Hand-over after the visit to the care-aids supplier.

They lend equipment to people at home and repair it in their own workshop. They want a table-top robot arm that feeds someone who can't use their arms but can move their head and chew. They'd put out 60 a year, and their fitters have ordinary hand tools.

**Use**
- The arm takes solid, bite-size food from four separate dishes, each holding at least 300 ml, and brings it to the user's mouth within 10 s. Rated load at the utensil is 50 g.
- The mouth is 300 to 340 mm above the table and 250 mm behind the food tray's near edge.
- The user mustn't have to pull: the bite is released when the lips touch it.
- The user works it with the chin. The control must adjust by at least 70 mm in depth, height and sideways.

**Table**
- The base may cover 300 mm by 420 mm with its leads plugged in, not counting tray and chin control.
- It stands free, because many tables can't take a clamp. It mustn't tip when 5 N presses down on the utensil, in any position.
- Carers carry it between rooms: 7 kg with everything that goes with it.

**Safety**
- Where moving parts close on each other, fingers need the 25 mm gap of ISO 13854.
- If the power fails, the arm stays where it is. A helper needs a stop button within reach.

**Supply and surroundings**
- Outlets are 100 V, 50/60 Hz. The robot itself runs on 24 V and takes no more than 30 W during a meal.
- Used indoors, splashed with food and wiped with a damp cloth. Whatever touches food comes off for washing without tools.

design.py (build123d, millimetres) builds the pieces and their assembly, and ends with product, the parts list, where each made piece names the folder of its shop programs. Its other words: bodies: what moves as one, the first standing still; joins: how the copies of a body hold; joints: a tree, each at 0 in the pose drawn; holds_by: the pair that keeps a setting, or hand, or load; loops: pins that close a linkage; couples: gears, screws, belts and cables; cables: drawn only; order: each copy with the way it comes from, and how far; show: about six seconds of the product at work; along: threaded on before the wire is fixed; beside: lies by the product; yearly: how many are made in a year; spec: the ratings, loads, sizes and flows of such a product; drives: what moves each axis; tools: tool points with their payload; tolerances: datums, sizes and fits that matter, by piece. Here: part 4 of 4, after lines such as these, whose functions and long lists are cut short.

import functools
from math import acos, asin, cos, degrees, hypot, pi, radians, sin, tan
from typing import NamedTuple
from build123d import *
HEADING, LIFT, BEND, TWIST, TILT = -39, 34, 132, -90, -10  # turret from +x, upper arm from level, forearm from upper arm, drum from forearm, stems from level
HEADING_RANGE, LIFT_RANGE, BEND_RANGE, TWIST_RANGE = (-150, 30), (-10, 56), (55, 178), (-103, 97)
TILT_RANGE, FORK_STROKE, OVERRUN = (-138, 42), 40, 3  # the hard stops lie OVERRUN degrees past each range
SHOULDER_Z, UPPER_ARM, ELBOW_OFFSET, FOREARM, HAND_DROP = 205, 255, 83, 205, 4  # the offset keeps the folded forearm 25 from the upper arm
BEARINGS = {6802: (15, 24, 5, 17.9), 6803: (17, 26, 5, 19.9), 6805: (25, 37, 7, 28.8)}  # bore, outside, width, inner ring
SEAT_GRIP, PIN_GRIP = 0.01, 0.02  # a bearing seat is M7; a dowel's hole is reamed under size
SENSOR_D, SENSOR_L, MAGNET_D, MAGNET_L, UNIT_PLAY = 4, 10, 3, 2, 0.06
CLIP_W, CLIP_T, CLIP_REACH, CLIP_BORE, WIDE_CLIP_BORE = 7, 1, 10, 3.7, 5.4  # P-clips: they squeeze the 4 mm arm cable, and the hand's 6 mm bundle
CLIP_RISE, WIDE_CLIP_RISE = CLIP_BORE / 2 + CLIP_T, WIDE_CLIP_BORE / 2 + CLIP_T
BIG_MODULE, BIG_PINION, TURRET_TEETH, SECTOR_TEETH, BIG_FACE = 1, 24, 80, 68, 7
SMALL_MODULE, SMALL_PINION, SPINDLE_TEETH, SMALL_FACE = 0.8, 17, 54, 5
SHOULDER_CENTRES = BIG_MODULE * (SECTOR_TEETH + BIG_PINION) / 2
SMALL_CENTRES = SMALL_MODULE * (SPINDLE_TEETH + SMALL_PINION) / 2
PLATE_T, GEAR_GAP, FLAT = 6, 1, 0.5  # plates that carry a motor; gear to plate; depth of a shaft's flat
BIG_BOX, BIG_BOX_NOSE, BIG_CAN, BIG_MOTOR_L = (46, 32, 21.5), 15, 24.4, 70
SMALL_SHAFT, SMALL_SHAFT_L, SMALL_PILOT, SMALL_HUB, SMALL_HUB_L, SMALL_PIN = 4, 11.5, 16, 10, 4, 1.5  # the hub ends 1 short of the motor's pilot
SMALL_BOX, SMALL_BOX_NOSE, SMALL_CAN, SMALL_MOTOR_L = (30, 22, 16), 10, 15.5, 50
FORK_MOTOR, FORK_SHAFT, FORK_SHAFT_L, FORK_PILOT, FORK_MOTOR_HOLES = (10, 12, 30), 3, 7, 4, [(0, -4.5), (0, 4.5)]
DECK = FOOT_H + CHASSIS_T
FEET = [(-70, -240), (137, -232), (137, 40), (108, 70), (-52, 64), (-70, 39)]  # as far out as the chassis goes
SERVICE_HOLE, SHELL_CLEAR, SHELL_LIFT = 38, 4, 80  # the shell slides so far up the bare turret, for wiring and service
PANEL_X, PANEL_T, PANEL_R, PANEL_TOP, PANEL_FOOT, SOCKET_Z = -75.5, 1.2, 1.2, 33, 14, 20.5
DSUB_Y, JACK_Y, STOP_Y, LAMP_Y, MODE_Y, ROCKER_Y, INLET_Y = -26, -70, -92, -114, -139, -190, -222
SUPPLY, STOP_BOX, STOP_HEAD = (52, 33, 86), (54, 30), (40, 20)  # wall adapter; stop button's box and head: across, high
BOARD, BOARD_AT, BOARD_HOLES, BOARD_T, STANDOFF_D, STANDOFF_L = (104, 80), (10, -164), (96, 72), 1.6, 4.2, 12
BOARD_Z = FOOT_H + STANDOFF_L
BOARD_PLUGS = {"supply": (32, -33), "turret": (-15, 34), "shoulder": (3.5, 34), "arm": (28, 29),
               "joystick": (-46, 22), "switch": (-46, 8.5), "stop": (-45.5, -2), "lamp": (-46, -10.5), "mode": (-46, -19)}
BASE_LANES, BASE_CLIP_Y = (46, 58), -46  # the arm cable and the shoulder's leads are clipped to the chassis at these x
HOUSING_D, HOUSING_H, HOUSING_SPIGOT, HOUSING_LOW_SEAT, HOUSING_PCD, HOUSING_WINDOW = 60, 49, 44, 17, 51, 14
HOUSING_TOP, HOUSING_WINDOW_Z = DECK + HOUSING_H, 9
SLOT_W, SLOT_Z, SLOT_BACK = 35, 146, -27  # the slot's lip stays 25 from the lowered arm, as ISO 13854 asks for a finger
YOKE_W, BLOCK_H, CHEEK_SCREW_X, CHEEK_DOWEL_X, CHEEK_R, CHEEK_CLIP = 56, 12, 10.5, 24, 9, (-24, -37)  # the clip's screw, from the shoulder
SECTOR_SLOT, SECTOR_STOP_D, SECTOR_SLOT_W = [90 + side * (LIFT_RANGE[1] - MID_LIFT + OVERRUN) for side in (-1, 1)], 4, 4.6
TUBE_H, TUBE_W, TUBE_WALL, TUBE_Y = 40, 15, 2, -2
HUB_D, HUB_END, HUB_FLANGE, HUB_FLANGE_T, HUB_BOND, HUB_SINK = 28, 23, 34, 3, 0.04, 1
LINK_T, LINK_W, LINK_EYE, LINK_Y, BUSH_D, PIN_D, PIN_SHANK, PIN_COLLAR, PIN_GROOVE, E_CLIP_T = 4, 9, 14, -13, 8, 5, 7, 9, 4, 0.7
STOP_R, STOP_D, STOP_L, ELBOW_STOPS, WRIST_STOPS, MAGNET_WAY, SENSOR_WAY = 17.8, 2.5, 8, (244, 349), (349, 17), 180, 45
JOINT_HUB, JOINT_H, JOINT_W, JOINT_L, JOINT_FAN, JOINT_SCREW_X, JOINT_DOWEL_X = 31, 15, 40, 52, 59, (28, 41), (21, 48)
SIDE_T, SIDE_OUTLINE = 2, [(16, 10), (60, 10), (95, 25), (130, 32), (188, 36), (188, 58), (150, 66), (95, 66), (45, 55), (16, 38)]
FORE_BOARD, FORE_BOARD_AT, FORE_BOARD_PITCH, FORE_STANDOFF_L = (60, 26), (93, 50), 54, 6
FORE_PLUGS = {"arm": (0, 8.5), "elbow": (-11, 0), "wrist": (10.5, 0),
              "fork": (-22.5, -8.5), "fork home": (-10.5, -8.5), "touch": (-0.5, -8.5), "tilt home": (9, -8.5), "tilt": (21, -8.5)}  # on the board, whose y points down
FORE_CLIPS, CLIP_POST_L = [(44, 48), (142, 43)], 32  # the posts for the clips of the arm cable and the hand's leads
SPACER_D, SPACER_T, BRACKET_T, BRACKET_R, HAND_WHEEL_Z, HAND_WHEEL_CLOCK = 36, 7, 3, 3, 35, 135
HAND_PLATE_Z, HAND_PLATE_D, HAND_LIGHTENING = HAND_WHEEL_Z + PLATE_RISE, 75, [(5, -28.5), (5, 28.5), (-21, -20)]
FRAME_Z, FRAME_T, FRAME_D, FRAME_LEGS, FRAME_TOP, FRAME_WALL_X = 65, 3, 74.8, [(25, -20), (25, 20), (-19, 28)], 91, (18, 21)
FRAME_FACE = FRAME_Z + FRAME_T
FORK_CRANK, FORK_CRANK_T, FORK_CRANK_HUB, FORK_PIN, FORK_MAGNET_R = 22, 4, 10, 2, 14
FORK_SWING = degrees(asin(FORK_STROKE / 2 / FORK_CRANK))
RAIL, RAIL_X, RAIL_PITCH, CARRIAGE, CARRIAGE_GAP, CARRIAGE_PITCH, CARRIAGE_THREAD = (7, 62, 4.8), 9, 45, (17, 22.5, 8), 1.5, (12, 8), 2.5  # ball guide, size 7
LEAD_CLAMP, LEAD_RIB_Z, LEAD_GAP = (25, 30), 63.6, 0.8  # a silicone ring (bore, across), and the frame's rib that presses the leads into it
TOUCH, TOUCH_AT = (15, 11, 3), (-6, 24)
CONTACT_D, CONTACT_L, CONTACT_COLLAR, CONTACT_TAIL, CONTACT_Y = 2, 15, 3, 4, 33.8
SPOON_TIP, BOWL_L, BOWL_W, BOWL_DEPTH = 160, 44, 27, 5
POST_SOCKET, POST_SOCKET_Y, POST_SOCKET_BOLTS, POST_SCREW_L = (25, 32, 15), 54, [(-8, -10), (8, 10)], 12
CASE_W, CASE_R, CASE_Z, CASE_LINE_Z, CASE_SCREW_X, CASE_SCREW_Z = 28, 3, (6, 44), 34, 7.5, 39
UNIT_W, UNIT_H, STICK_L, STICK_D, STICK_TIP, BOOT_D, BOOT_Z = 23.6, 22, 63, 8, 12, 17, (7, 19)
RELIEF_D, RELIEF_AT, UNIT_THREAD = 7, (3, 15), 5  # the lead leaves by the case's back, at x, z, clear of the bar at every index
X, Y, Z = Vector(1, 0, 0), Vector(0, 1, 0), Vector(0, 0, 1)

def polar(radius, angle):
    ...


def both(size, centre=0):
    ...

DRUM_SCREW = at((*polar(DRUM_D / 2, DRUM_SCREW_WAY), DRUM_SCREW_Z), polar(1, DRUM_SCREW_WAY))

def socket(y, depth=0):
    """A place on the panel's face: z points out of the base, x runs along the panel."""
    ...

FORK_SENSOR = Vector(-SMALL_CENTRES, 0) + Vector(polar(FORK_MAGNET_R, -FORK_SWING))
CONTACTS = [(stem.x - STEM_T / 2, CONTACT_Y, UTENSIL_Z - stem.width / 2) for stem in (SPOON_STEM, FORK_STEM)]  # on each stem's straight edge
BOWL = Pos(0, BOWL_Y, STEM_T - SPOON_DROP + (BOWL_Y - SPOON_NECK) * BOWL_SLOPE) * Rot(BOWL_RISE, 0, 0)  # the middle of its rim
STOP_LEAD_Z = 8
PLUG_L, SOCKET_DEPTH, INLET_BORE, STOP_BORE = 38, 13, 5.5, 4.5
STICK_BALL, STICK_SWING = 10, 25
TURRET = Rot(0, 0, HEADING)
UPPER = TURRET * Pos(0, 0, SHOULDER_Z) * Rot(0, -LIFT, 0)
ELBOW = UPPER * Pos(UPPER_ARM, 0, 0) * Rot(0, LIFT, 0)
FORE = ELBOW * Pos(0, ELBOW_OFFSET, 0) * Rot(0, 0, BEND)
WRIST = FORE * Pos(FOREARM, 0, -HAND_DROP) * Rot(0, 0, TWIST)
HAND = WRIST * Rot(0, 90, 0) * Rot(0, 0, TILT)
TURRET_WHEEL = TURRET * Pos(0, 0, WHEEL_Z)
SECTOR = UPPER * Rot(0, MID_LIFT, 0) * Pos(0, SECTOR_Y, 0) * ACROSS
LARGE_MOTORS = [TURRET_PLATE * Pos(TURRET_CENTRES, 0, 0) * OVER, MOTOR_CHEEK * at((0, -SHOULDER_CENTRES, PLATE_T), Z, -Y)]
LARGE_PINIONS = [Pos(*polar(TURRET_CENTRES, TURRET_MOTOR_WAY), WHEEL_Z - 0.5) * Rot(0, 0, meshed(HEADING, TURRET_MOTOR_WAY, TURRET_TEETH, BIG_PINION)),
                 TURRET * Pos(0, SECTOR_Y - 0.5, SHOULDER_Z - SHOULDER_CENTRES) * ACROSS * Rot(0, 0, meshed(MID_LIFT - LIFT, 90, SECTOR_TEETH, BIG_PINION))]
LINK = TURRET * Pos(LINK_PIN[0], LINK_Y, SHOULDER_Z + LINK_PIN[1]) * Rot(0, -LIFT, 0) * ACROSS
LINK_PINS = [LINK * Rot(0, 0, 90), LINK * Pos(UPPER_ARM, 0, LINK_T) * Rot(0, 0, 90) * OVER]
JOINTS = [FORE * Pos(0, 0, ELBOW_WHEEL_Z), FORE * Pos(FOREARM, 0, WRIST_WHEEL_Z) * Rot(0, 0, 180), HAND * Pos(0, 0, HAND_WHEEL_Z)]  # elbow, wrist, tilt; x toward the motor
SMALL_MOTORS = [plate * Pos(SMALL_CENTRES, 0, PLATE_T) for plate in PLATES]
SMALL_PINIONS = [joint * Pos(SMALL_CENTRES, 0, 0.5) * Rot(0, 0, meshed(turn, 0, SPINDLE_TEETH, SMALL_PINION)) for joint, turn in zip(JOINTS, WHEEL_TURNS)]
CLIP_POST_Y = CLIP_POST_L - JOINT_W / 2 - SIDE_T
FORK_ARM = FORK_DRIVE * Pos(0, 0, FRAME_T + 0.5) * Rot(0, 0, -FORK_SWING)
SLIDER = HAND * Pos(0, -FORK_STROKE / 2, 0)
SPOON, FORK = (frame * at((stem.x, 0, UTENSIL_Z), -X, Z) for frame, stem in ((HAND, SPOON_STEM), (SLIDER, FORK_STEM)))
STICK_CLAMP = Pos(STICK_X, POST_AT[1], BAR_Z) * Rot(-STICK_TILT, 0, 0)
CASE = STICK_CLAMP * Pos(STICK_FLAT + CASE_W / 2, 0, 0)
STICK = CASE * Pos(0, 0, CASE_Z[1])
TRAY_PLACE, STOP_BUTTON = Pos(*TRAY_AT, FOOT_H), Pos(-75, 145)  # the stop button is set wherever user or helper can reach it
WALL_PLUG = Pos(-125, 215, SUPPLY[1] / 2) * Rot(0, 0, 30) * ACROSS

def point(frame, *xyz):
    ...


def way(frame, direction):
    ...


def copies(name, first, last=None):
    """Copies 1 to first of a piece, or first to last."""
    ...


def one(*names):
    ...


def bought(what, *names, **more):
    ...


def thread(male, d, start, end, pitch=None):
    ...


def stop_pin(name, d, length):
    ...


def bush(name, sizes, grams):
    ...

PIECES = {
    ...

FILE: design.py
    **bush("Duct bush", "9 x 7 x 33", 0.4), **bush("Window bush", "14 x 12 x 12.5", 0.6), **bush("Turret bush", "18 x 16 x 51.5", 3.5), **bush("Axle bush", "10 x 8 x 39", 1.4),
    **bush("Elbow bush", "12 x 10 x 28", 1.2), **bush("Wrist bush", "12 x 10 x 34.5", 1.5),
    **bought("sealing washer 35.3 x 43 x 2.4 of soft closed-cell silicone foam, food-grade, faced with PTFE", "Wrist seal", finish="white plastic", material="foam", grams=0.4),
    **bought("ORING 75x1.5", "Cap O-ring", finish="white plastic", material="silicone"),
    **bought("push-in strain relief for 4 mm cable", "Strain relief", finish="grey rubber", material="rubber", grams=0.3),
    **bought("nylon P-clip for a 4 mm bundle", "Harness clip", finish="white plastic", material="PA6", grams=0.3),
    **bought("nylon P-clip for a 6 mm bundle", "Hand lead clip", finish="white plastic", material="PA6", grams=0.4),
    **bought("spring contact 2 x 15 with rolling ball and solder cup, gold-plated, 1 N", "Touch contact", finish="brass", material="brass", grams=0.4),
    **bought("sintered bronze bush 5 x 8 x 4", "Link bush", finish="bronze", material="sintered bronze", grams=0.8),
    **bought("smooth-body ball plunger 4 x 5, stainless, 7 N", "Ball plunger", finish="stainless steel", material="stainless steel 303", grams=0.4),
    **bought("circlip DIN 471 25x1.2", "Turret circlip", finish="blackened steel", material="spring steel", grams=2, flexible=True),
    **bought("circlip DIN 471 15x1", "Axle circlip", finish="blackened steel", material="spring steel", grams=0.7, flexible=True),
    **bought("circlip DIN 471 17x1", "Joint circlip", finish="blackened steel", material="spring steel", grams=0.8, flexible=True),
    **bought("coiled spring pin ISO 8748 2x16", "Large pinion pin", finish="blackened steel", material="spring steel", grams=0.3),
    **bought("coiled spring pin ISO 8748 1.5x10", "Small pinion pin", finish="blackened steel", material="spring steel", grams=0.1),
    **bought("stainless dog-point set screw ISO 4028 M4x12", "Post set screw", finish="stainless steel", material="stainless steel 304", grams=0.9, threads=[thread(True, 4, (0, 0, 0), (0, 0, -POST_SCREW_L))]),
    **bought("DIN6799 4", "Link clip"),
    **bought("BEARING 6805", "Turret bearing outer ring", "Turret bearing inner ring"),
    **bought("BEARING 6802", "Arm bearing outer ring", "Arm bearing inner ring"),
    **bought("BEARING 6803", "Joint bearing outer ring", "Joint bearing inner ring"),
    **bought("MAGNET 3x2", "Home magnet"), **bought("FOOT 20x3", "Foot"), **bought("FOOT 10x3", "Tray foot"),
    **bought("STANDOFF M3x12", "Main standoff"), **bought("STANDOFF M3x6", "Forearm standoff"), **bought("STANDOFF M3x32", "Clip standoff"),
    **bought("INSERT M3x4", "Drum insert"), **bought("INSERT M4x5", "Case insert"), **bought("ISO4035 M8x1", "Socket nut"),
    **bought("TAPPING 2.9x13", "Shell screw", "Turret cover screw", "Front screw", "Arm cover screw", "Forearm cover screw", "Wrist cover screw", "Cap screw"),
    **bought("ISO10642 M3x6", "Locator screw"), **bought("ISO10642 M3x8", "Drum screw", finish="blackened steel"),
    **bought("ISO7380 M3x5", "Panel screw", "Socket screw", "Clip screw"), **bought("ISO7380 M3x6", "Board screw"), **bought("ISO7380 M3x8", "Side plate screw"),
    **bought("ISO7380 M4x10", "Housing screw", "Post socket screw", "Counterweight screw"), **bought("ISO7380 M4x12", "Cheek screw"),
    **bought("ISO4762 M1.6x3", "Fork motor screw"), **bought("ISO4762 M2x6", "Tilt motor screw", "Case screw", finish="blackened steel"),
    **bought("ISO4762 M3x5", "Tube screw with thread lock"), **bought("ISO4762 M3x8", "Motor plate screw", "Large motor screw"),
    **bought("ISO4762 M3x10", "Tongue screw", "Elbow spindle screw", "Small motor screw"), **bought("ISO4762 M3x14", "Wrist spindle screw"),
    **bought("ISO4762 M2x3", "Slider screw"), **bought("ISO4762 M3x6", "Rail screw"), **bought("ISO4762 M3x30", "Frame screw"), **bought("ISO4762 M4x18", "Yoke screw"),
    # The set screws of the cranks go in with thread lock.
    **bought("ISO4026 M2x3", "Fork crank set screw"), **bought("ISO4026 M3x5", "Crank set screw"),
    **bought("ISO2338 2x8", "Fork crank pin", "Index pin"), **bought("ISO2338 3x6", "Tube dowel"), **bought("ISO2338 3x8", "Side plate dowel"),
    **bought("ISO2338 3x12", "Cheek dowel", "Counterweight dowel"), **bought("ISO2338 3x14", "Spindle dowel"), **bought("ISO2338 3x24", "Sector pin"),
    **stop_pin("Joint stop pin", STOP_D, STOP_L), **stop_pin("Turret stop pin", 3, 12), **stop_pin("Shoulder stop pin", SECTOR_STOP_D, 12)}


def wheel_side(k):
    """What turns with the gear spindle of the elbow (1), the wrist (2) or the tilt (3)."""
    return [f"Gear spindle-{k}", f"Joint circlip-{k}", f"Spindle dowel-{k}", *copies("Joint stop pin", 2 * k - 1, 2 * k), *copies("Joint bearing inner ring", 2 * k - 1, 2 * k)]


def rotor(size, k, shaft):
    return [f"{size} pinion-{k}", f"{size} pinion pin-{k}", shaft]


BODIES = {
    "base": one("Chassis"),
    "turret": [*one("Turret spindle", "Turret circlip", "Turret wheel", "Yoke block", "Motor cheek", "Link cheek", "Shoulder stop pin", "Shoulder link pin", "Link clip",
                    "Left turret cover", "Right turret cover", "Turret front", "Shoulder guard", "Turret bush"), "Harness clip-3", "Clip screw-3", "Large gearmotor-2", *copies("Large motor screw", 5, 8),
               *copies("Turret bearing inner ring", 2), *copies("Turret stop pin", 2), *copies("Yoke screw", 4), *copies("Cheek dowel", 4), *copies("Cheek screw", 4),
               *copies("Arm bearing outer ring", 2), *copies("Turret cover screw", 3), *copies("Front screw", 2)],
    "upper arm": [*one("Shoulder shaft", "Shoulder sector", "Sector pin", "Upper arm tube", "Elbow hub", "Upper arm top cover", "Upper arm bottom cover", "Tube dowel"),
                  *copies("Arm bearing inner ring", 2), *copies("Arm bearing outer ring", 3, 4), *copies("Tube screw with thread lock", 4), *copies("Harness clip", 4, 5),
                  *copies("Clip screw", 4, 5), *copies("Arm cover screw", 3)],
    "level link": ["Level link-1", *copies("Link bush", 2)],
    "elbow": [*one("Elbow axle", "Axle circlip", "Level crank", "Crank set screw", "Elbow link pin", "Elbow tongue", "Axle bush", "Duct bush", "Elbow bush"), "Link clip-2", *copies("Arm bearing inner ring", 3, 4),
              *copies("Tongue screw", 2), *copies("Elbow spindle screw", 4), *wheel_side(1)],
    "forearm": [*one("Forearm board", "Left forearm cover", "Right forearm cover"), *copies("Joint plate", 2), *copies("Joint bearing outer ring", 4), *copies("Small gearmotor", 2),
                *copies("Small motor screw", 4), *copies("Side plate dowel", 8), *copies("Forearm side plate", 2), *copies("Side plate screw", 8), *copies("Forearm standoff", 2),
                *copies("Board screw", 5, 6), *copies("Forearm cover screw", 2), *copies("Clip standoff", 2), "Harness clip-6", "Hand lead clip-1", *copies("Clip screw", 6, 7)],
    "wrist": [*one("Wrist bracket", "Front wrist cover", "Back wrist cover"), *copies("Wrist spacer", 2), *copies("Wrist bush", 2), *copies("Wrist spindle screw", 8), *copies("Wrist cover screw", 2),
              *copies("Wrist seal", 2), "Home magnet-1", *wheel_side(2), *wheel_side(3)],
    "hand": [*one("Hand plate", "Tilt gearmotor", "Hand cap", "Cap O-ring", "Lead clamp", "Gripper frame", "Fork gearmotor", "Guide rail", "Ball plunger", "Wiper", "Touch sensor", "Home sensor", "Fork sensor",
                  "Hand drum", "Drum insert", "Drum screw", "Spoon"), *copies("Joint bearing outer ring", 5, 6), *copies("Tilt motor screw", 2), *copies("Cap screw", 2),
             *copies("Frame screw", 3), *copies("Fork motor screw", 2), *copies("Rail screw", 2), *copies("Touch contact", 2)],
    "fork": [*one("Fork holder", "Guide carriage", "Fork"), "Ball plunger-2", *copies("Slider screw", 4)],
    "fork crank": [*one("Fork crank", "Fork crank set screw", "Fork crank pin", "Fork gearmotor shaft"), "Home magnet-2"],
    "turret rotor": rotor("Large", 1, "Large gearmotor shaft-1"), "shoulder rotor": rotor("Large", 2, "Large gearmotor shaft-2"),
    "elbow rotor": rotor("Small", 1, "Small gearmotor shaft-1"), "wrist rotor": rotor("Small", 2, "Small gearmotor shaft-2"), "tilt rotor": rotor("Small", 3, "Tilt gearmotor shaft-1"),
    "stick": ["Joystick stick-1"]}


def joined(kind, parts, *seats):
    """Each part with its seat; the parts are shared evenly among the seats."""
    return [[part, seats[k * len(seats) // len(parts)], kind] for k, part in enumerate(parts)]


JOINS = [
    *joined("glue", copies("Foot", len(FEET)), "Chassis-1"), *joined("glue", copies("Tray foot", 4), "Tray-1"),
    *joined("glue", copies("Home magnet", 2), "Gear spindle-3", "Fork crank-1"),
    *joined("glue", [*one("Fork sensor", "Touch sensor", "Ball plunger"), *copies("Touch contact", 2)], "Gripper frame-1"), *joined("glue", ["Lead clamp-1"], "Hand plate-1"),
    *joined("glue", one("Elbow hub", "Fork crank pin"), *one("Upper arm tube", "Fork crank")),  # retaining compound

    *joined("glue", ["Ball plunger-2", "Index pin-1"], "Fork holder-1", "Joystick case-1"),
    *joined("press", copies("Main standoff", 4), "Chassis-1"), *joined("press", copies("Counterweight dowel", 2), "Counterweight-1"),
    *joined("press", [*copies("Forearm standoff", 2), *copies("Clip standoff", 2)], "Forearm side plate-2"),
    *joined("press", one("Supply plug", "Stop plug", "Joystick plug"), *one("Supply socket", "Stop socket", "Joystick socket")),  # held by their contacts or latch, and pulled out by hand
    *joined("snap", one("Power switch", "Mode switch", "Power lamp"), "Socket panel-1"),
    *joined("snap", one("Blanking plug", "Wiper"), *one("Chassis", "Hand drum")),
    *joined("press", copies("Large pinion pin", 2), *copies("Large pinion", 2)), *joined("press", copies("Small pinion pin", 3), *copies("Small pinion", 3)),
    *joined("press", copies("Spindle dowel", 3), *copies("Gear spindle", 3)), *joined("press", ["Tube dowel-1"], "Shoulder shaft-1"),
    *joined("press", copies("Side plate dowel", 8), *copies("Joint plate", 2) * 2), *joined("press", copies("Wrist seal", 2), *copies("Wrist spacer", 2)),
    *joined("press", copies("Turret bearing outer ring", 2), "Turret housing-1"),
    *joined("press", copies("Turret bearing inner ring", 2), "Turret spindle-1"),  # every inner ring is a push fit on h6, held endwise by shoulders and circlips
    *joined("press", copies("Arm bearing outer ring", 4), *one("Motor cheek", "Link cheek", "Elbow hub", "Elbow hub")),
    *joined("press", copies("Arm bearing inner ring", 4), "Shoulder shaft-1", "Elbow axle-1"),
    *joined("press", copies("Joint bearing outer ring", 6), *copies("Joint plate", 2), "Hand plate-1"),
    *joined("press", copies("Joint bearing inner ring", 6), *copies("Gear spindle", 3)),
    *joined("snap", ["Turret circlip-1", "Axle circlip-1", *copies("Joint circlip", 3)], "Turret spindle-1", "Elbow axle-1", *copies("Gear spindle", 3)),
    *joined("snap", copies("Link clip", 2), "Shoulder link pin-1", "Elbow link pin-1"),
    *joined("press", copies("Turret stop pin", 2), "Turret wheel-1"),
    *joined("press", copies("Joint stop pin", 6), *copies("Gear spindle", 3)),
    *joined("press", copies("Cheek dowel", 4), "Yoke block-1"),
    *joined("press", one("Shoulder stop pin", "Sector pin", "Shoulder link pin", "Elbow link pin"), *one("Motor cheek", "Shoulder sector", "Link cheek", "Level crank")),
    *joined("press", copies("Link bush", 2), "Level link-1"),
    *joined("press", one("Window bush", "Turret bush", "Axle bush", "Duct bush", "Strain relief"), *one("Turret housing", "Turret spindle", "Elbow axle", "Elbow tongue", "Joystick case")),
    *joined("press", ["Elbow bush-1", *copies("Wrist bush", 2)], *copies("Gear spindle", 3)),
    *joined("press", one("Drum insert", "Case insert"), *one("Gripper frame", "Joystick case")),  # knurled, and melted in
    *joined("snap", ["Spoon-1", "Fork-1"], *copies("Ball plunger", 2)),  # ball detents, which let go at about 11 N
    *joined("press", copies("Rod cap", 3), *one("Post", "Joystick bar", "Joystick bar")),
    *joined("rests", ["Tray liner-1"], "Tray-1")]


def hinge(name, on, moves, frame, axis=Z, span=None, pose=0):
    return {"name": name, "type": "hinge", "on": on, "moves": moves, "at": point(frame), "axis": way(frame, axis), **({"range": [round(end - pose, 2) for end in span]} if span else {})}


def geared(joint, ratio, pinion_copy, wheel_copy):
    return {"follows": f"{joint} rotor", "drive": joint, "ratio": ratio, "between": [pinion_copy, wheel_copy]}


def drive(joint, motor, k, rated, peak, speed):
    return {"joint": joint, "by": [f"{motor} gearmotor-{k}", f"{motor} gearmotor shaft-{k}"], "rated": rated, "peak": peak, "speed": speed}


def put(parts, frame=Pos(), direction=Z, travel=30):
    return {"put": parts if isinstance(parts, list) else [parts], "from": way(frame, direction), "travel": travel}


def group(name, first, *steps):
    return {"group": name, "steps": [{"put": first if isinstance(first, list) else [first]}, *steps]}


def bearing(name, k):
    return [f"{name} bearing outer ring-{k}", f"{name} bearing inner ring-{k}"]


def joint_module(k, name, plate, motor, screws, screw_side, on_spindle=(), on_plate=()):
    """The elbow (1), wrist (2) and tilt (3) drives go together alike."""
    frame = JOINTS[k - 1]
    return [group(f"{name} spindle", f"Gear spindle-{k}", put([*copies("Joint stop pin", 2 * k - 1, 2 * k), *on_spindle], frame), put(f"Spindle dowel-{k}", frame, -Z)),
            group(f"{name} motor", motor, put(f"Small pinion-{k}", frame, -Z), put(f"Small pinion pin-{k}", SMALL_PINIONS[k - 1], X)),
            # A tubular anvil backs the first bearing's inner ring through the empty far seat; the far bearing follows, pressed on both its rings at once.
            group(f"{name} drive", plate, put(bearing("Joint", 2 * k - 1), frame, -Z), *on_plate, put(f"@{name} spindle", frame, -Z),
                  put(bearing("Joint", 2 * k), frame), put(f"Joint circlip-{k}", frame), put(f"@{name} motor", frame), put(screws, frame, screw_side))]


def side_dowels(k):
    """Into both edges of the elbow's (1) or the wrist's (2) joint plate."""
    return [put(copies("Side plate dowel", 2 * k - 1 + more, 2 * k + more), FORE, side) for more, side in ((0, Y), (4, -Y))]


def motor_unit(size, k):
    return [f"{size} gearmotor-{k}", f"{size} gearmotor shaft-{k}"]


PANEL = socket(0)
SHELL_RAISED = {"aside": {"Base shell-1": [0, 0, SHELL_LIFT]}}
ORDER = [
    group("socket panel", "Socket panel-1", put(one("Supply socket", "Stop socket", "Power switch", "Mode switch", "Power lamp"), PANEL),
          put([*copies("Socket nut", 2), *one("Jack socket", "Joystick socket")], PANEL, -Z), put(["Jack nut-1", *copies("Socket screw", 2)], PANEL)),
    group("turret drive", "Turret housing-1", put(bearing("Turret", 1)), put("Turret motor plate-1"), put(copies("Motor plate screw", 4)),
          put(motor_unit("Large", 1), direction=-Z), put(copies("Large motor screw", 4)), put("Large pinion-1"), put("Large pinion pin-1", LARGE_PINIONS[0], X)),
    *joint_module(1, "elbow", "Joint plate-1", motor_unit("Small", 1), copies("Small motor screw", 2), -Z, on_plate=side_dowels(1)),
    *joint_module(2, "wrist", "Joint plate-2", motor_unit("Small", 2), copies("Small motor screw", 3, 4), -Z, on_plate=side_dowels(2)),
    *joint_module(3, "tilt", "Hand plate-1", motor_unit("Tilt", 1), copies("Tilt motor screw", 2), Z, ["Home magnet-1"], [put("Home sensor-1", HAND)]),
    group("fork crank", "Fork crank-1", put(["Fork crank pin-1", "Home magnet-2"], HAND)),
    group("fork holder", "Fork holder-1", put("Ball plunger-2", HAND, -X)),
    group("hand cap", "Hand cap-1", put("Cap O-ring-1", HAND, -Z)),
    group("gripper", "Gripper frame-1", put("Drum insert-1", HAND * DRUM_SCREW), put("Ball plunger-1", HAND, -X, 15),
          {"put": one("Guide rail", "Guide carriage"), "path": [way(HAND, -12 * X), way(HAND, 30 * Z)]}, put(copies("Rail screw", 2), HAND, -Z),
          put(motor_unit("Fork", 1), HAND, -Z), put([*one("Fork sensor", "Touch sensor"), *copies("Touch contact", 2)], HAND, -Z), put(copies("Fork motor screw", 2), HAND),
          put("@fork crank", HAND), put("Fork crank set screw-1", FORK_ARM, -X), put("@fork holder", HAND), put(copies("Slider screw", 4), HAND)),
    group("hand", "@tilt drive", put("@hand cap", HAND, -Z), put(copies("Cap screw", 2), HAND), put("Lead clamp-1", HAND), put("@gripper", HAND, Z, 60), put(copies("Frame screw", 3), HAND, Z, 55),
          put("Hand drum-1", HAND, Z, 65), put("Drum screw-1", HAND * DRUM_SCREW), put("Wiper-1", HAND, Y)),
    group("forearm frame", "Forearm side plate-2", put([*copies("Forearm standoff", 2), *copies("Clip standoff", 2)], FORE, -Y, 40), put("Forearm board-1", FORE, Y), put(copies("Board screw", 5, 6), FORE, Y),
          put("@elbow drive", FORE, Y, 50), put("@wrist drive", FORE, Y, 50), put(copies("Side plate screw", 5, 8), FORE, -Y)),
    # The forearm stays open on its left, facing the board's sockets, until the hand's leads and the arm cable are plugged in.
    group("forearm", "@forearm frame", put("Elbow tongue-1", FORE, -Z), put(copies("Elbow spindle screw", 4), FORE, -Z), put("Right forearm cover-1", FORE, -Y, 60),
          put("Wrist spacer-1", FORE, -Z), put("Wrist seal-1", FORE, -Z), put("Wrist bracket-1", FORE, -Z), put(copies("Wrist spindle screw", 4), FORE, -Z),
          put("Wrist spacer-2", HAND), put("Wrist seal-2", HAND), put("@hand", HAND), put(copies("Wrist spindle screw", 5, 8), HAND, -Z),
          put("Wrist bush-1", FORE, -Z, 40), put("Wrist bush-2", HAND, -Z, 40), put("Elbow bush-1", FORE, Z), put("Duct bush-1", ELBOW, -Y, 45),
          put(["Harness clip-6", "Hand lead clip-1"], FORE, Y), put(copies("Clip screw", 6, 7), FORE, Y),
          put("Forearm side plate-1", FORE, Y), put(copies("Side plate screw", 4), FORE, Y), put("Left forearm cover-1", FORE, Y, 70), put(copies("Forearm cover screw", 2), FORE, Y),
          {"put": ["Back wrist cover-1"], "path": [way(WRIST, -Y * (SPACER_D / 2 + 1)), way(WRIST, -Z * 80)]}, put("Front wrist cover-1", WRIST, Y, 45), put(copies("Wrist cover screw", 2), WRIST, Y, 45),
          put("Elbow axle-1", ELBOW, -Y), put(copies("Tongue screw", 2), ELBOW, -Y, 50), put("Axle bush-1", ELBOW, -Y, 45)),
    group("level crank", "Level crank-1", put("Elbow link pin-1", ELBOW, -Y)),
    group("level link", "Level link-1", put(copies("Link bush", 2), ELBOW, -Y)),
    group("upper arm", "Upper arm tube-1", put(one("Shoulder shaft", "Elbow hub"), UPPER, Y, 45), put("Tube dowel-1", UPPER, Y), put(copies("Tube screw with thread lock", 4), UPPER, -Y, 45),
          # The axle goes in like the gear spindles, before its far bearing; a fork astride the tongue bears on its flange for both pressings.
          put(bearing("Arm", 4), UPPER, Y), put("@forearm", UPPER, Y, 45), put(bearing("Arm", 3), UPPER, -Y), put("Axle circlip-1", UPPER, -Y), put("@level crank", UPPER, -Y), put("Crank set screw-1", ELBOW, -Z),
          put(copies("Harness clip", 4, 5), UPPER, -Y), put(copies("Clip screw", 4, 5), UPPER, -Y), put("@level link", UPPER, -Y), put("Link clip-2", LINK_PINS[1], -X)),
    group("motor cheek", "Motor cheek-1", put(bearing("Arm", 1), TURRET, -Y), put("Shoulder stop pin-1", TURRET, Y), put(motor_unit("Large", 2), TURRET, -Y),
          put(copies("Large motor screw", 5, 8), TURRET, Y)),
    group("link cheek", "Link cheek-1", put(bearing("Arm", 2), TURRET, Y), put("Shoulder link pin-1", TURRET, Y), put("Harness clip-3", TURRET, Y), put("Clip screw-3", TURRET, Y)),
    group("turret wheel", "Turret wheel-1", put(copies("Turret stop pin", 2), direction=-Z)),
    group("turret front", "Turret front-1", put("Shoulder guard-1", TURRET, Y, 40)),
    group("arm", "Turret spindle-1", put("Turret bush-1", travel=55), put("@turret wheel", direction=-Z, travel=60), put("Yoke block-1"), put(copies("Yoke screw", 4)),
          put(copies("Cheek dowel", 2), TURRET, Y), put(copies("Cheek dowel", 3, 4), TURRET, -Y), put("@motor cheek", TURRET, Y, 40), put(copies("Cheek screw", 2), TURRET, Y),
          put("@upper arm", TURRET, -Y, 60), put("@link cheek", TURRET, -Y), put(copies("Cheek screw", 3, 4), TURRET, -Y), put("Link clip-1", LINK_PINS[0], -X),
          put("Shoulder sector-1", TURRET, Y), put("Sector pin-1", SECTOR, -X, 40), put("Large pinion-2", TURRET, Y), put("Large pinion pin-2", LARGE_PINIONS[1], X),
          {**put("Upper arm bottom cover-1", UPPER, Vector(3, 0, -1).normalized(), 90), "turn": {"at": point(UPPER, 0, 0, 1.5 - TUBE_H / 2), "axis": way(UPPER, Y), "angle": 7}},
          put("Upper arm top cover-1", UPPER, Z, 60), put(copies("Arm cover screw", 3), UPPER, -Z)),
    group("counterweight", "Counterweight-1", put(copies("Counterweight dowel", 2), direction=-Z)),
    group("tray", "Tray-1", put(copies("Tray foot", 4), direction=-Z)),
    group("joystick", "Joystick case-1", put(one("Case insert", "Index pin"), CASE, -X), put("Strain relief-1", CASE, Y), put(one("Joystick base", "Joystick stick"), CASE), put(copies("Case screw", 2), CASE, -Y)),

    {"put": ["Chassis-1"]}, put([*copies("Main standoff", 4), *copies("Foot", len(FEET)), *copies("Tray locator", 2)], direction=-Z), put(copies("Locator screw", 2), direction=-Z),
    put("@turret drive"), put(copies("Housing screw", 4), direction=-Z), put("Post socket-1"), put(copies("Post socket screw", 2), direction=-Z),
    put("@counterweight"), put(copies("Counterweight screw", 2), direction=-Z),
    put("Main board-1"), put(copies("Board screw", 4)), put("@socket panel"), put(copies("Panel screw", 3)), put(copies("Harness clip", 2)), put(copies("Clip screw", 2)),
    # The arm goes in through the raised shell, so the gears mesh, and all leads are plugged in and clipped, in plain view.
    put("Base shell-1", travel=110), {**put("@arm", travel=SHELL_LIFT + 110), **SHELL_RAISED},
    # The upper bearing's anvil, and then the lower bearing, go in through the service hole; the window's bush would stand in their way, and follows them.
    put(bearing("Turret", 2), direction=-Z, travel=40), put("Turret circlip-1", direction=-Z), {**put("Window bush-1", direction=X), **SHELL_RAISED},
    put("Blanking plug-1", direction=-Z), put(copies("Shell screw", 6), direction=-Z),
    put("@turret front", TURRET, X, 40), put(copies("Front screw", 2), TURRET, -Y),
    put("Right turret cover-1", TURRET, -Y, 75), put("Left turret cover-1", TURRET, Y, 60), put(copies("Turret cover screw", 3), TURRET, Y, 45),
    put("Post-1", direction=Y, travel=115), put(copies("Post set screw", 2)), put("Rod clamp-1", travel=40), put("Large knob-1", direction=-X),
    put("Joystick bar-1", travel=104), put("Large knob-2", direction=X), put("Joystick clamp-1", direction=X, travel=130), put("Small knob-1", STICK_CLAMP, -Z),
    put("@joystick", direction=X), put("Small knob-2", direction=-X), put("Rod cap-1", travel=14), put("Rod cap-2", direction=-Z, travel=14), put("Rod cap-3", direction=X),
    put("Spoon-1", HAND, Y, 80), put("Fork-1", HAND, Y, 80),
    put(one("Supply plug", "Stop plug", "Joystick plug"), PANEL), put("Power supply-1"), put(one("Stop box", "Stop button")), put("@tray", travel=50), put("Tray liner-1", travel=50)]

BEND_DIAMETERS = 3.2
# Leads of AWG 30 cores, 0.55 over their insulation, by the number of cores. The supply's wires are AWG 22, the large motors' AWG 26, the panel's AWG 28.
LEAD_D = {1: 0.6, 2: 1.2, 3: 1.6, 4: 1.8, 5: 2, 6: 2.1, 24: 4}
SUPPLY_WIRE, BIG_PAIR, PANEL_WIRE = 1.5, 1.9, 0.9


def corners(*runs):
    """The corners of a way that is given run by run, as (body, frame, points)."""
    return [(body, (frame * Pos(*p)).position) for body, frame, *points in runs for p in points]


def alongside(way_, apart):
    """The corners of a way that starts so far beside another, and keeps its distance."""
    headings = [(b[1] - a[1]).normalized() for a, b in zip(way_, way_[1:])]
    apart, beside = apart - headings[0] * apart.dot(headings[0]), []
    for (body, corner), before, after in zip(way_, headings[:1] + headings, headings + headings[-1:]):
        mitre = apart - before * apart.dot(before + after) / before.dot(before + after)
        apart = mitre - after * mitre.dot(after)
        beside.append((body, corner + mitre))
    return beside


def cable(d, finish, way_):
    """A cable along a way. Each corner is rounded."""
    headings = [(b[1] - a[1]).normalized() for a, b in zip(way_, way_[1:])]
    through = [(*way_[0], headings[0])]
    for (body, corner), before, after in zip(way_[1:], headings, headings[1:]):
        half, radius = radians(before.get_angle(after)) / 2, BEND_DIAMETERS * d
        through.append((body, corner - before * radius * tan(half), before))
        if half > pi / 8:
            through.append((body, corner + (after - before).normalized() * radius * (1 / cos(half) - 1), (before + after).normalized()))
        if half > 0.01:
            through.append((body, corner + after * radius * tan(half), after))
    through.append((*way_[-1], headings[-1]))
    return {"d": d, "finish": finish, "through": [[body, [round(v, 2) for v in place], [round(v, 3) for v in heading]] for body, place, heading in through]}


def twin(ds, apart, way_):
    """Two leads side by side: a motor's pair and its encoders' lead, or both wires of a switch or lamp."""
    return [cable(d, finish, alongside(way_, Vector(apart) * side)) for d, finish, side in zip(ds, ("red rubber", "grey rubber"), both(1))]


def base(*points):
    return "base", Pos(), *points


def plugged(name, height, dx=0, dy=0):
    """Down into a plug of the main board, from that height."""
    x, y = BOARD_AT[0] + BOARD_PLUGS[name][0] + dx, BOARD_AT[1] + BOARD_PLUGS[name][1] + dy
    return (x, y, height), (x, y, BOARD_Z + BOARD_T)


def junction(name, y, dx=0):
    """From y across the forearm into a plug of its board."""
    x, z = FORE_BOARD_AT[0] + FORE_PLUGS[name][0] + dx, FORE_BOARD_AT[1] - FORE_PLUGS[name][1]
    return (x, y, z), (x, FORE_STANDOFF_L + BOARD_T - JOINT_W / 2 - SIDE_T, z)


def panel_way(name, y, depth, height):
    return corners(base((PANEL_X + depth, y, SOCKET_Z), (-55, y, SOCKET_Z), (-36, y - 6, height), *plugged(name, height)))


ARM_CLIP_Y, FORE_CLIP_Y, HAND_CLIP_Y, HAND_CLIP_Z = TUBE_Y - CLIP_RISE, CLIP_POST_Y + CLIP_RISE, CLIP_POST_Y + WIDE_CLIP_RISE, FORE_CLIPS[1][1] + CLIP_REACH
HAND_BUNDLE = corners(("hand", HAND, (0, 0, 50)), ("wrist", WRIST, (30, 0, 0), (0, 0, 0), (0, 0, 30)),
                      ("forearm", FORE, (FOREARM, 0, 45), (FOREARM, 0, 64), (FOREARM - 15, 15, 64), (162, 15, HAND_CLIP_Z), (150, HAND_CLIP_Y, HAND_CLIP_Z), (132, HAND_CLIP_Y, HAND_CLIP_Z)))


def hand_lead(cores, lane, plug, dx, *points):
    """Under the frame's rib, through both wrist spindles and the forearm's clip in its lane beside the others, to its own plug on the forearm board. Points without a z lie level with the rib."""
    shared, clamped = alongside(HAND_BUNDLE, Vector(way(HAND, lane))), LEAD_RIB_Z - LEAD_D[cores] / 2
    _, y, z = (FORE.inverse() * Pos(shared[-1][1])).position
    down, end = junction(plug, 0, dx)
    return cable(LEAD_D[cores], "red rubber" if cores == 2 else "grey rubber",
                 corners(("hand", HAND, *[(*p, clamped)[:3] for p in (*points, lane)])) + shared + corners(("forearm", FORE, (down[0], y, z), down, end)))


# The electrics:
#   100 V AC: only in the wall adapter, which is sealed, fused and double-insulated; no mains enters the robot.
#   24 V, 2.5 A: from the adapter's lead through the supply socket and the power switch to J1 of the main board, its self-resetting fuse and its diode.
#   Stop: the coil of relay K1 runs through the stop button's break contact, by J7 and the latching socket, so a pressed button, a cut lead or a pulled plug opens it.
#     K1 holds itself by its second contact, and stays open until the user gives a fresh start. The controller reads both the stop loop and K1's contact, and won't start if that has stuck.
#     Behind K1 the transistor Q2 lets the six bridges' 24 V rise slowly, so K1 closes without load. The worms hold the arm: there are no brakes.
#   5 V, 0.2 A: from the main board's converter to the controller, encoders, sensors, joystick and lamp. 0 V is joined to the chassis at the board's screw H1.
#   Turret (bridge U3, limited to 0.36 A) and shoulder (U4, 0.94 A): each a pair for the motor and a five-core lead for its two encoders, to J2 and J3.
#   Elbow (U5, 0.21 A), wrist (U8, 0.21 A), tilt (U6, 0.11 A) and fork (U7, 0.11 A), with their encoders and sensors: the 24-core arm cable from J11 to J15
#     to the forearm board, and from there a lead with a plug of its own to each. The limits add up to 1.9 A; a meal takes under 30 W.
#   Through worms of 35% the large motors give 3.2 N m/A and the small ones 2.2: at the limits 3.1 N m at the turret, 7.7 at the shoulder, and 1.2 at the elbow and at the wrist.
#   The absolute encoders lie behind the slip clutches, so these four axes need no homing and a slip is seen. Tilt and fork find their Hall sensors with the arm parked.
#   During a meal the controller keeps the wrist within 340 of the turret's axis, and the spoon's bowl within 430 of it and 330 toward the user; it refuses to be taught a point beyond.
#   On the last way to the mouth it leaves the shoulder's bridge off, and between meals it folds the arm over the base, raised clear of the turret.
#   Touch: spoon and fork are the electrodes of the touch sensor, through two contacts that are fixed in the gripper frame, so a lip is sensed wherever it meets either, at no force,
#     and no wire moves with the fork. If no touch comes within 10 s at the mouth, the fork draws back all the same, and the controller reports the sensor.
#   Joystick socket, switch jack, lamp and mode switch: leads to J5, J6, J8 and J9.
# All leads are crimped and tested beforehand. On each board no two plugs are alike: the stop loop has the only JST XA, which latches, and the base's other leads JST PH of 2, 3, 4, 6, 7 and 8 ways.
#   The arm cable ends in latching Pico-Clasp plugs, and the leads to the forearm board in latching JST GH of 3 to 9 ways; they pass the bores before the slit bushes go in. Cores and housings are left undrawn
# The arm cable has no jacket: its fine-stranded cores lie loose in a braided sleeve. It and the hand's leads are laid untwisted in the middle of each range, and gripped on both sides of each joint,
#   so that no twist or pull reaches a crimp: the turret twists 250 mm by 90 degrees each way, the elbow 265 mm by 62, and the wrist and tilt 190 mm of single leads by 100 and 90.
INLET_X, ROCKER_X, BASE_CLIP_Z = PANEL_X + SOCKET_DEPTH, PANEL_X + 17, DECK + CLIP_RISE
STOP_LEAD, CHEEK_LANE = point(STOP_BUTTON, -STOP_BOX[0] / 2 - 10, 0, STOP_LEAD_Z), (CHEEK_CLIP[0] - CLIP_REACH, CLIP_RISE - SLOT_W / 2)
TILT_TAIL, FORK_TAIL, FORE_CLIP_Z = (SMALL_CENTRES, 1 - SMALL_PILOT / 2), FORK_MOTOR[0] / 2 - SMALL_CENTRES, FORE_CLIPS[0][1] - CLIP_REACH
CABLES = [
    cable(4, "white plastic", corners(base((PANEL_X - PLUG_L, INLET_Y, SOCKET_Z), (-135, INLET_Y, SOCKET_Z), (-175, INLET_Y, 2.5), (-225, -205, 2.5), (-205, 120, 2.5), (-125, 178, 9)),
                                     ("base", WALL_PLUG, (0, 0, -18), (0, 0, 0)))),
    cable(4, "#b9bcc0 plastic", corners(base((PANEL_X - PLUG_L, STOP_Y, SOCKET_Z), (-135, STOP_Y, SOCKET_Z), (-182, STOP_Y, 2.5), (-182, 95, 2.5), (-140, *STOP_LEAD[1:]), STOP_LEAD))),  # two cores, as the adapter's
    cable(SUPPLY_WIRE, "red rubber", corners(base((INLET_X, INLET_Y + 2, SOCKET_Z), (-50, INLET_Y + 2, SOCKET_Z), (-50, ROCKER_Y - 3.5, SOCKET_Z), (ROCKER_X, ROCKER_Y - 3.5, SOCKET_Z)))),
    cable(SUPPLY_WIRE, "red rubber", corners(base((ROCKER_X, ROCKER_Y + 3.5, SOCKET_Z), (-50, ROCKER_Y + 3.5, SOCKET_Z), (-40, -197, 38), *plugged("supply", 38, 2)))),
    cable(SUPPLY_WIRE, "black rubber", corners(base((INLET_X, INLET_Y - 2, SOCKET_Z), (-45, INLET_Y - 2, SOCKET_Z), (20, -215, 35), *plugged("supply", 35, -2)))),
    cable(LEAD_D[6], "grey rubber", panel_way("joystick", DSUB_Y, 10, 29)),
    *[wire for name, y, depth, height in (("switch", JACK_Y, 12 + PANEL_T, 31.5), ("stop", STOP_Y, SOCKET_DEPTH, 34), ("lamp", LAMP_Y, 12, 36.5))
      for wire in twin([PANEL_WIRE] * 2, 2 * Y, panel_way(name, y, depth, height))],
    *[cable(PANEL_WIRE, "grey rubber", corners(base((PANEL_X + 12, MODE_Y + 4 * k, SOCKET_Z), (2 * k - 52, MODE_Y + 4 * k, SOCKET_Z), (2 * k - 48, -170, 29),
                                                    *plugged("mode", 29, dy=2 * k)))) for k in (-1, 0, 1)],
    cable(4, "#b9bcc0 plastic", corners(("base", CASE, (RELIEF_AT[0], -5, CASE_Z[1] - UNIT_H), (RELIEF_AT[0], 2, RELIEF_AT[1]), (RELIEF_AT[0], 27, RELIEF_AT[1])),
                                    base((160, 204, 170), (149, 198, 128), (94, 194, 88), (90, 194, 56), (104, 194, 20), (112, 172, 2.5), (100, 100, 2.5), (-100, 100, 2.5), (-160, 50, 2.5),
                                         (-160, DSUB_Y, SOCKET_Z), (PANEL_X - PLUG_L, DSUB_Y, SOCKET_Z)))),

    *twin((BIG_PAIR, LEAD_D[5]), 3 * X, corners(("base", LARGE_MOTORS[0], (BIG_MOTOR_L, 0, BIG_CAN / 2)), base(*plugged("turret", HOUSING_TOP - PLATE_T - BIG_CAN / 2, 4)))),
    *twin((BIG_PAIR, LEAD_D[5]), Vector(way(TURRET, 2.1 * X)), corners(("turret", TURRET, (0, 5, SHOULDER_Z - SHOULDER_CENTRES - BIG_MOTOR_L), (0, 4, 74), (1, 4, 60)),
                                                                       base((3, 2.5, 30), (3, 2.5, 15.5), (47, 2.5, 15.5), (BASE_LANES[1], -20, BASE_CLIP_Z), (BASE_LANES[1], -62, BASE_CLIP_Z), (50, -90, 31),
                                                                            *plugged("shoulder", 31)))),
    cable(LEAD_D[24], "black rubber", corners(
        base(*plugged("arm", 35)[::-1], (BASE_LANES[0], -95, 24), (BASE_LANES[0], -62, BASE_CLIP_Z), (BASE_LANES[0], -30, BASE_CLIP_Z), (BASE_LANES[0], -2, 15), (-1, -2, 15), (-1, -2, 40)),
        ("turret", TURRET, (0, -3, 55), (0, -5.5, 76), (0, -11.5, 92), (0, -11.5, 126), (*CHEEK_LANE, 147), (*CHEEK_LANE, 189)),
        ("upper arm", UPPER, (-5, ARM_CLIP_Y, -12.5), (40, ARM_CLIP_Y, -12.5), (80, ARM_CLIP_Y, -CLIP_REACH), (200, ARM_CLIP_Y, -CLIP_REACH), (228, -22.5, -4), (UPPER_ARM, -22.5, 0), (UPPER_ARM, 0, 0)),
        ("elbow", ELBOW, (0, 20, -1), (0, ELBOW_OFFSET + 1, -1.5), (0, ELBOW_OFFSET + 1, 14)),
        ("forearm", FORE, (0, 0, 21), (0, 0, FORE_CLIP_Z), (21, FORE_CLIP_Y, FORE_CLIP_Z), (68, FORE_CLIP_Y, FORE_CLIP_Z), *junction("arm", 9)))),
    *twin((LEAD_D[2], LEAD_D[5]), Vector(way(FORE, 2 * Z)), corners(("forearm", SMALL_MOTORS[0], (SMALL_MOTOR_L, 0, SMALL_CAN / 2), (SMALL_MOTOR_L + 9, 0, SMALL_CAN / 2)),
                                                                    ("forearm", FORE, (86, 3, 38), *junction("elbow", 3)))),
    *twin((LEAD_D[2], LEAD_D[5]), Vector(way(FORE, 2 * Y)), corners(("forearm", SMALL_MOTORS[1], (SMALL_MOTOR_L, 0, SMALL_CAN / 2), (SMALL_MOTOR_L + 6, 0, SMALL_CAN / 2)),
                                                                    ("forearm", FORE, *junction("wrist", 0)))),
    hand_lead(2, (2.1, 0), "tilt", 2, (TILT_TAIL[0] + 1, TILT_TAIL[1], 80), (TILT_TAIL[0] + 1, -11.5, 80), (TILT_TAIL[0] + 1, -11.5), (19, -10.5)),
    hand_lead(4, (1, -1.8), "tilt", -1, (TILT_TAIL[0] - 1, TILT_TAIL[1], 80), (TILT_TAIL[0] - 1, -13.5, 80), (TILT_TAIL[0] - 1, -13.5), (17, -13)),
    hand_lead(2, (-2.1, 0), "fork", 2, (FORK_TAIL, -1, 42), (-21.6, -1, 50), (-21.6, -1)),
    hand_lead(4, (-1, 1.8), "fork", -1, (FORK_TAIL, 1, 42), (-21.6, 1, 50), (-21.6, 1)),
    hand_lead(3, (1, 1.8), "tilt home", 0, (*polar(STOP_R, SENSOR_WAY), HAND_PLATE_Z + SENSOR_L), polar(STOP_R + 2, SENSOR_WAY)),

    hand_lead(3, (-1, -1.8), "fork home", 0, (FORK_SENSOR.X, FORK_SENSOR.Y, FRAME_FACE - SENSOR_L), (FORK_SENSOR.X, FORK_SENSOR.Y, 51), (-12, -17, 51), (-12, -17)),
    hand_lead(3, (0, 0), "touch", 0, (TOUCH_AT[0], TOUCH_AT[1] - TOUCH[1] / 2), (TOUCH_AT[0], 13)),
    *[cable(LEAD_D[1], "blue rubber", corners(("hand", HAND, (x, y, z - CONTACT_L - CONTACT_TAIL), (x, y, 59), (pad, TOUCH_AT[1] + 3, 59), (pad, TOUCH_AT[1] + 3, FRAME_Z - TOUCH[2]))))
      for (x, y, z), pad in zip(CONTACTS, both(10, TOUCH_AT[0])[::-1])]]

SHOW = [{"move": {"turret": -45, "elbow": -10, "wrist": 30}, "seconds": 0.8},  # away from the mouth
        {"move": {"turret": -84, "shoulder": -22, "elbow": 23, "wrist": 61, "tilt": -90 - TILT}, "seconds": 1},  # over a cell
        {"move": {"shoulder": -41.5}, "seconds": 0.6},
        {"move": {"fork crank": 130}, "seconds": 0.9},  # the fork slides down and closes on a mouthful
        {"move": {"turret": -69, "shoulder": -22, "elbow": -11, "wrist": 113}, "seconds": 1},  # the hand turns as it lifts, and cuts it off
        {"move": {"turret": -45, "shoulder": 0, "elbow": -10, "wrist": 0, "tilt": 0}, "seconds": 1.2},
        {"move": {"turret": 0, "elbow": 0}, "seconds": 0.7},  # to the mouth
        {"move": {"fork crank": 0}, "seconds": 0.9}]  # at a touch of the lips the fork slides straight back

product = {
    "name": "Meal-assistance robot arm",
    "yearly": 60,
    "pieces": PIECES, "bodies": BODIES, "joins": JOINS,
    "joints": [
        hinge("turret", "base", "turret", TURRET_WHEEL, Z, HEADING_RANGE, HEADING),
        hinge("shoulder", "turret", "upper arm", UPPER, -Y, LIFT_RANGE, LIFT),
        hinge("level link", "turret", "level link", LINK, -Z, LIFT_RANGE, LIFT),
        hinge("level", "upper arm", "elbow", ELBOW, Y, LIFT_RANGE, LIFT),
        hinge("elbow", "elbow", "forearm", JOINTS[0], Z, BEND_RANGE, BEND),
        hinge("wrist", "forearm", "wrist", JOINTS[1], Z, TWIST_RANGE, TWIST),
        hinge("tilt", "wrist", "hand", JOINTS[2], Z, TILT_RANGE, TILT),
        hinge("fork crank", "hand", "fork crank", FORK_ARM, Z, (0, 2 * FORK_SWING)),
        {"name": "fork", "type": "slide", "on": "hand", "moves": "fork", "at": point(SLIDER, RAIL_X, 0, FRAME_FACE + RAIL[2] / 2), "axis": way(HAND, Y), "range": [0, FORK_STROKE]},
        hinge("turret rotor", "base", "turret rotor", LARGE_PINIONS[0]),
        hinge("shoulder rotor", "turret", "shoulder rotor", LARGE_PINIONS[1], -Z),
        hinge("elbow rotor", "forearm", "elbow rotor", SMALL_PINIONS[0]),
        hinge("wrist rotor", "forearm", "wrist rotor", SMALL_PINIONS[1]),
        hinge("tilt rotor", "hand", "tilt rotor", SMALL_PINIONS[2]),
        {"name": "stick", "type": "ball", "on": "base", "moves": "stick", "at": point(STICK), "axis": way(STICK, Z),
         "range": [-STICK_SWING, STICK_SWING], "holds_by": "hand"}],  # its spring centres it, and it tilts and leans without twisting
    "loops": [{"between": ["level link", "elbow"], "at": point(LINK, UPPER_ARM, 0, LINK_T / 2), "axis": way(LINK, Z)},
              {"between": ["fork", "fork crank"], "type": "slot", "at": point(FORK_ARM, FORK_CRANK, 0, 6), "axis": way(HAND, Z), "along": way(HAND, X)}],
    "couples": [geared("turret", -TURRET_TEETH / BIG_PINION, "Large pinion-1", "Turret wheel-1"),
                geared("shoulder", -SECTOR_TEETH / BIG_PINION, "Large pinion-2", "Shoulder sector-1"),
                geared("elbow", SPINDLE_TEETH / SMALL_PINION, "Small pinion-1", "Gear spindle-1"),
                geared("wrist", -SPINDLE_TEETH / SMALL_PINION, "Small pinion-2", "Gear spindle-2"),
                geared("tilt", SPINDLE_TEETH / SMALL_PINION, "Small pinion-3", "Gear spindle-3")],
    "drives": [drive("turret", "Large", 1, 1.5, 3, 40), drive("shoulder", "Large", 2, 4.5, 7, 30), drive("elbow", "Small", 1, 1, 1.2, 40), drive("wrist", "Small", 2, 0.6, 1.2, 60),
               drive("tilt", "Tilt", 1, 0.4, 0.7, 60), drive("fork crank", "Fork", 1, 0.15, 0.25, 140)],
    "tools": [{"on": "Spoon-1", "at": point(SPOON * BOWL, 0, 0, -BOWL_DEPTH), "payload_kg": 0.05}],
    "cables": CABLES, "order": ORDER, "beside": [*one("Tray", "Tray liner"), *copies("Tray foot", 4)],
    "show": SHOW,
    "tolerances": {name: {"general": "ISO 2768-mK", "datums": [[(BEARINGS[number][1] + 3) / 2, 0, low], [0, 0, seats[0]]],
                          "features": [{"at": [0, 0, z], "d": BEARINGS[number][1] - SEAT_GRIP, "size": "JS7", "position": 0.03, "ra": 0.8} for z in seats]}
                   for name, number, low, seats in (("Turret housing", 6805, 0, (HOUSING_LOW_SEAT + 3, HOUSING_H - 3)), ("Elbow hub", 6802, TUBE_Y, (TUBE_Y + 3, HUB_END - 3)),
                                                    ("Joint plate", 6803, 0, (3, JOINT_H - 3)), ("Hand plate", 6803, 0, (3, JOINT_H - 3)))},
    "spec": {"grams": 7000, "volts": 24, "watts": 30},
}
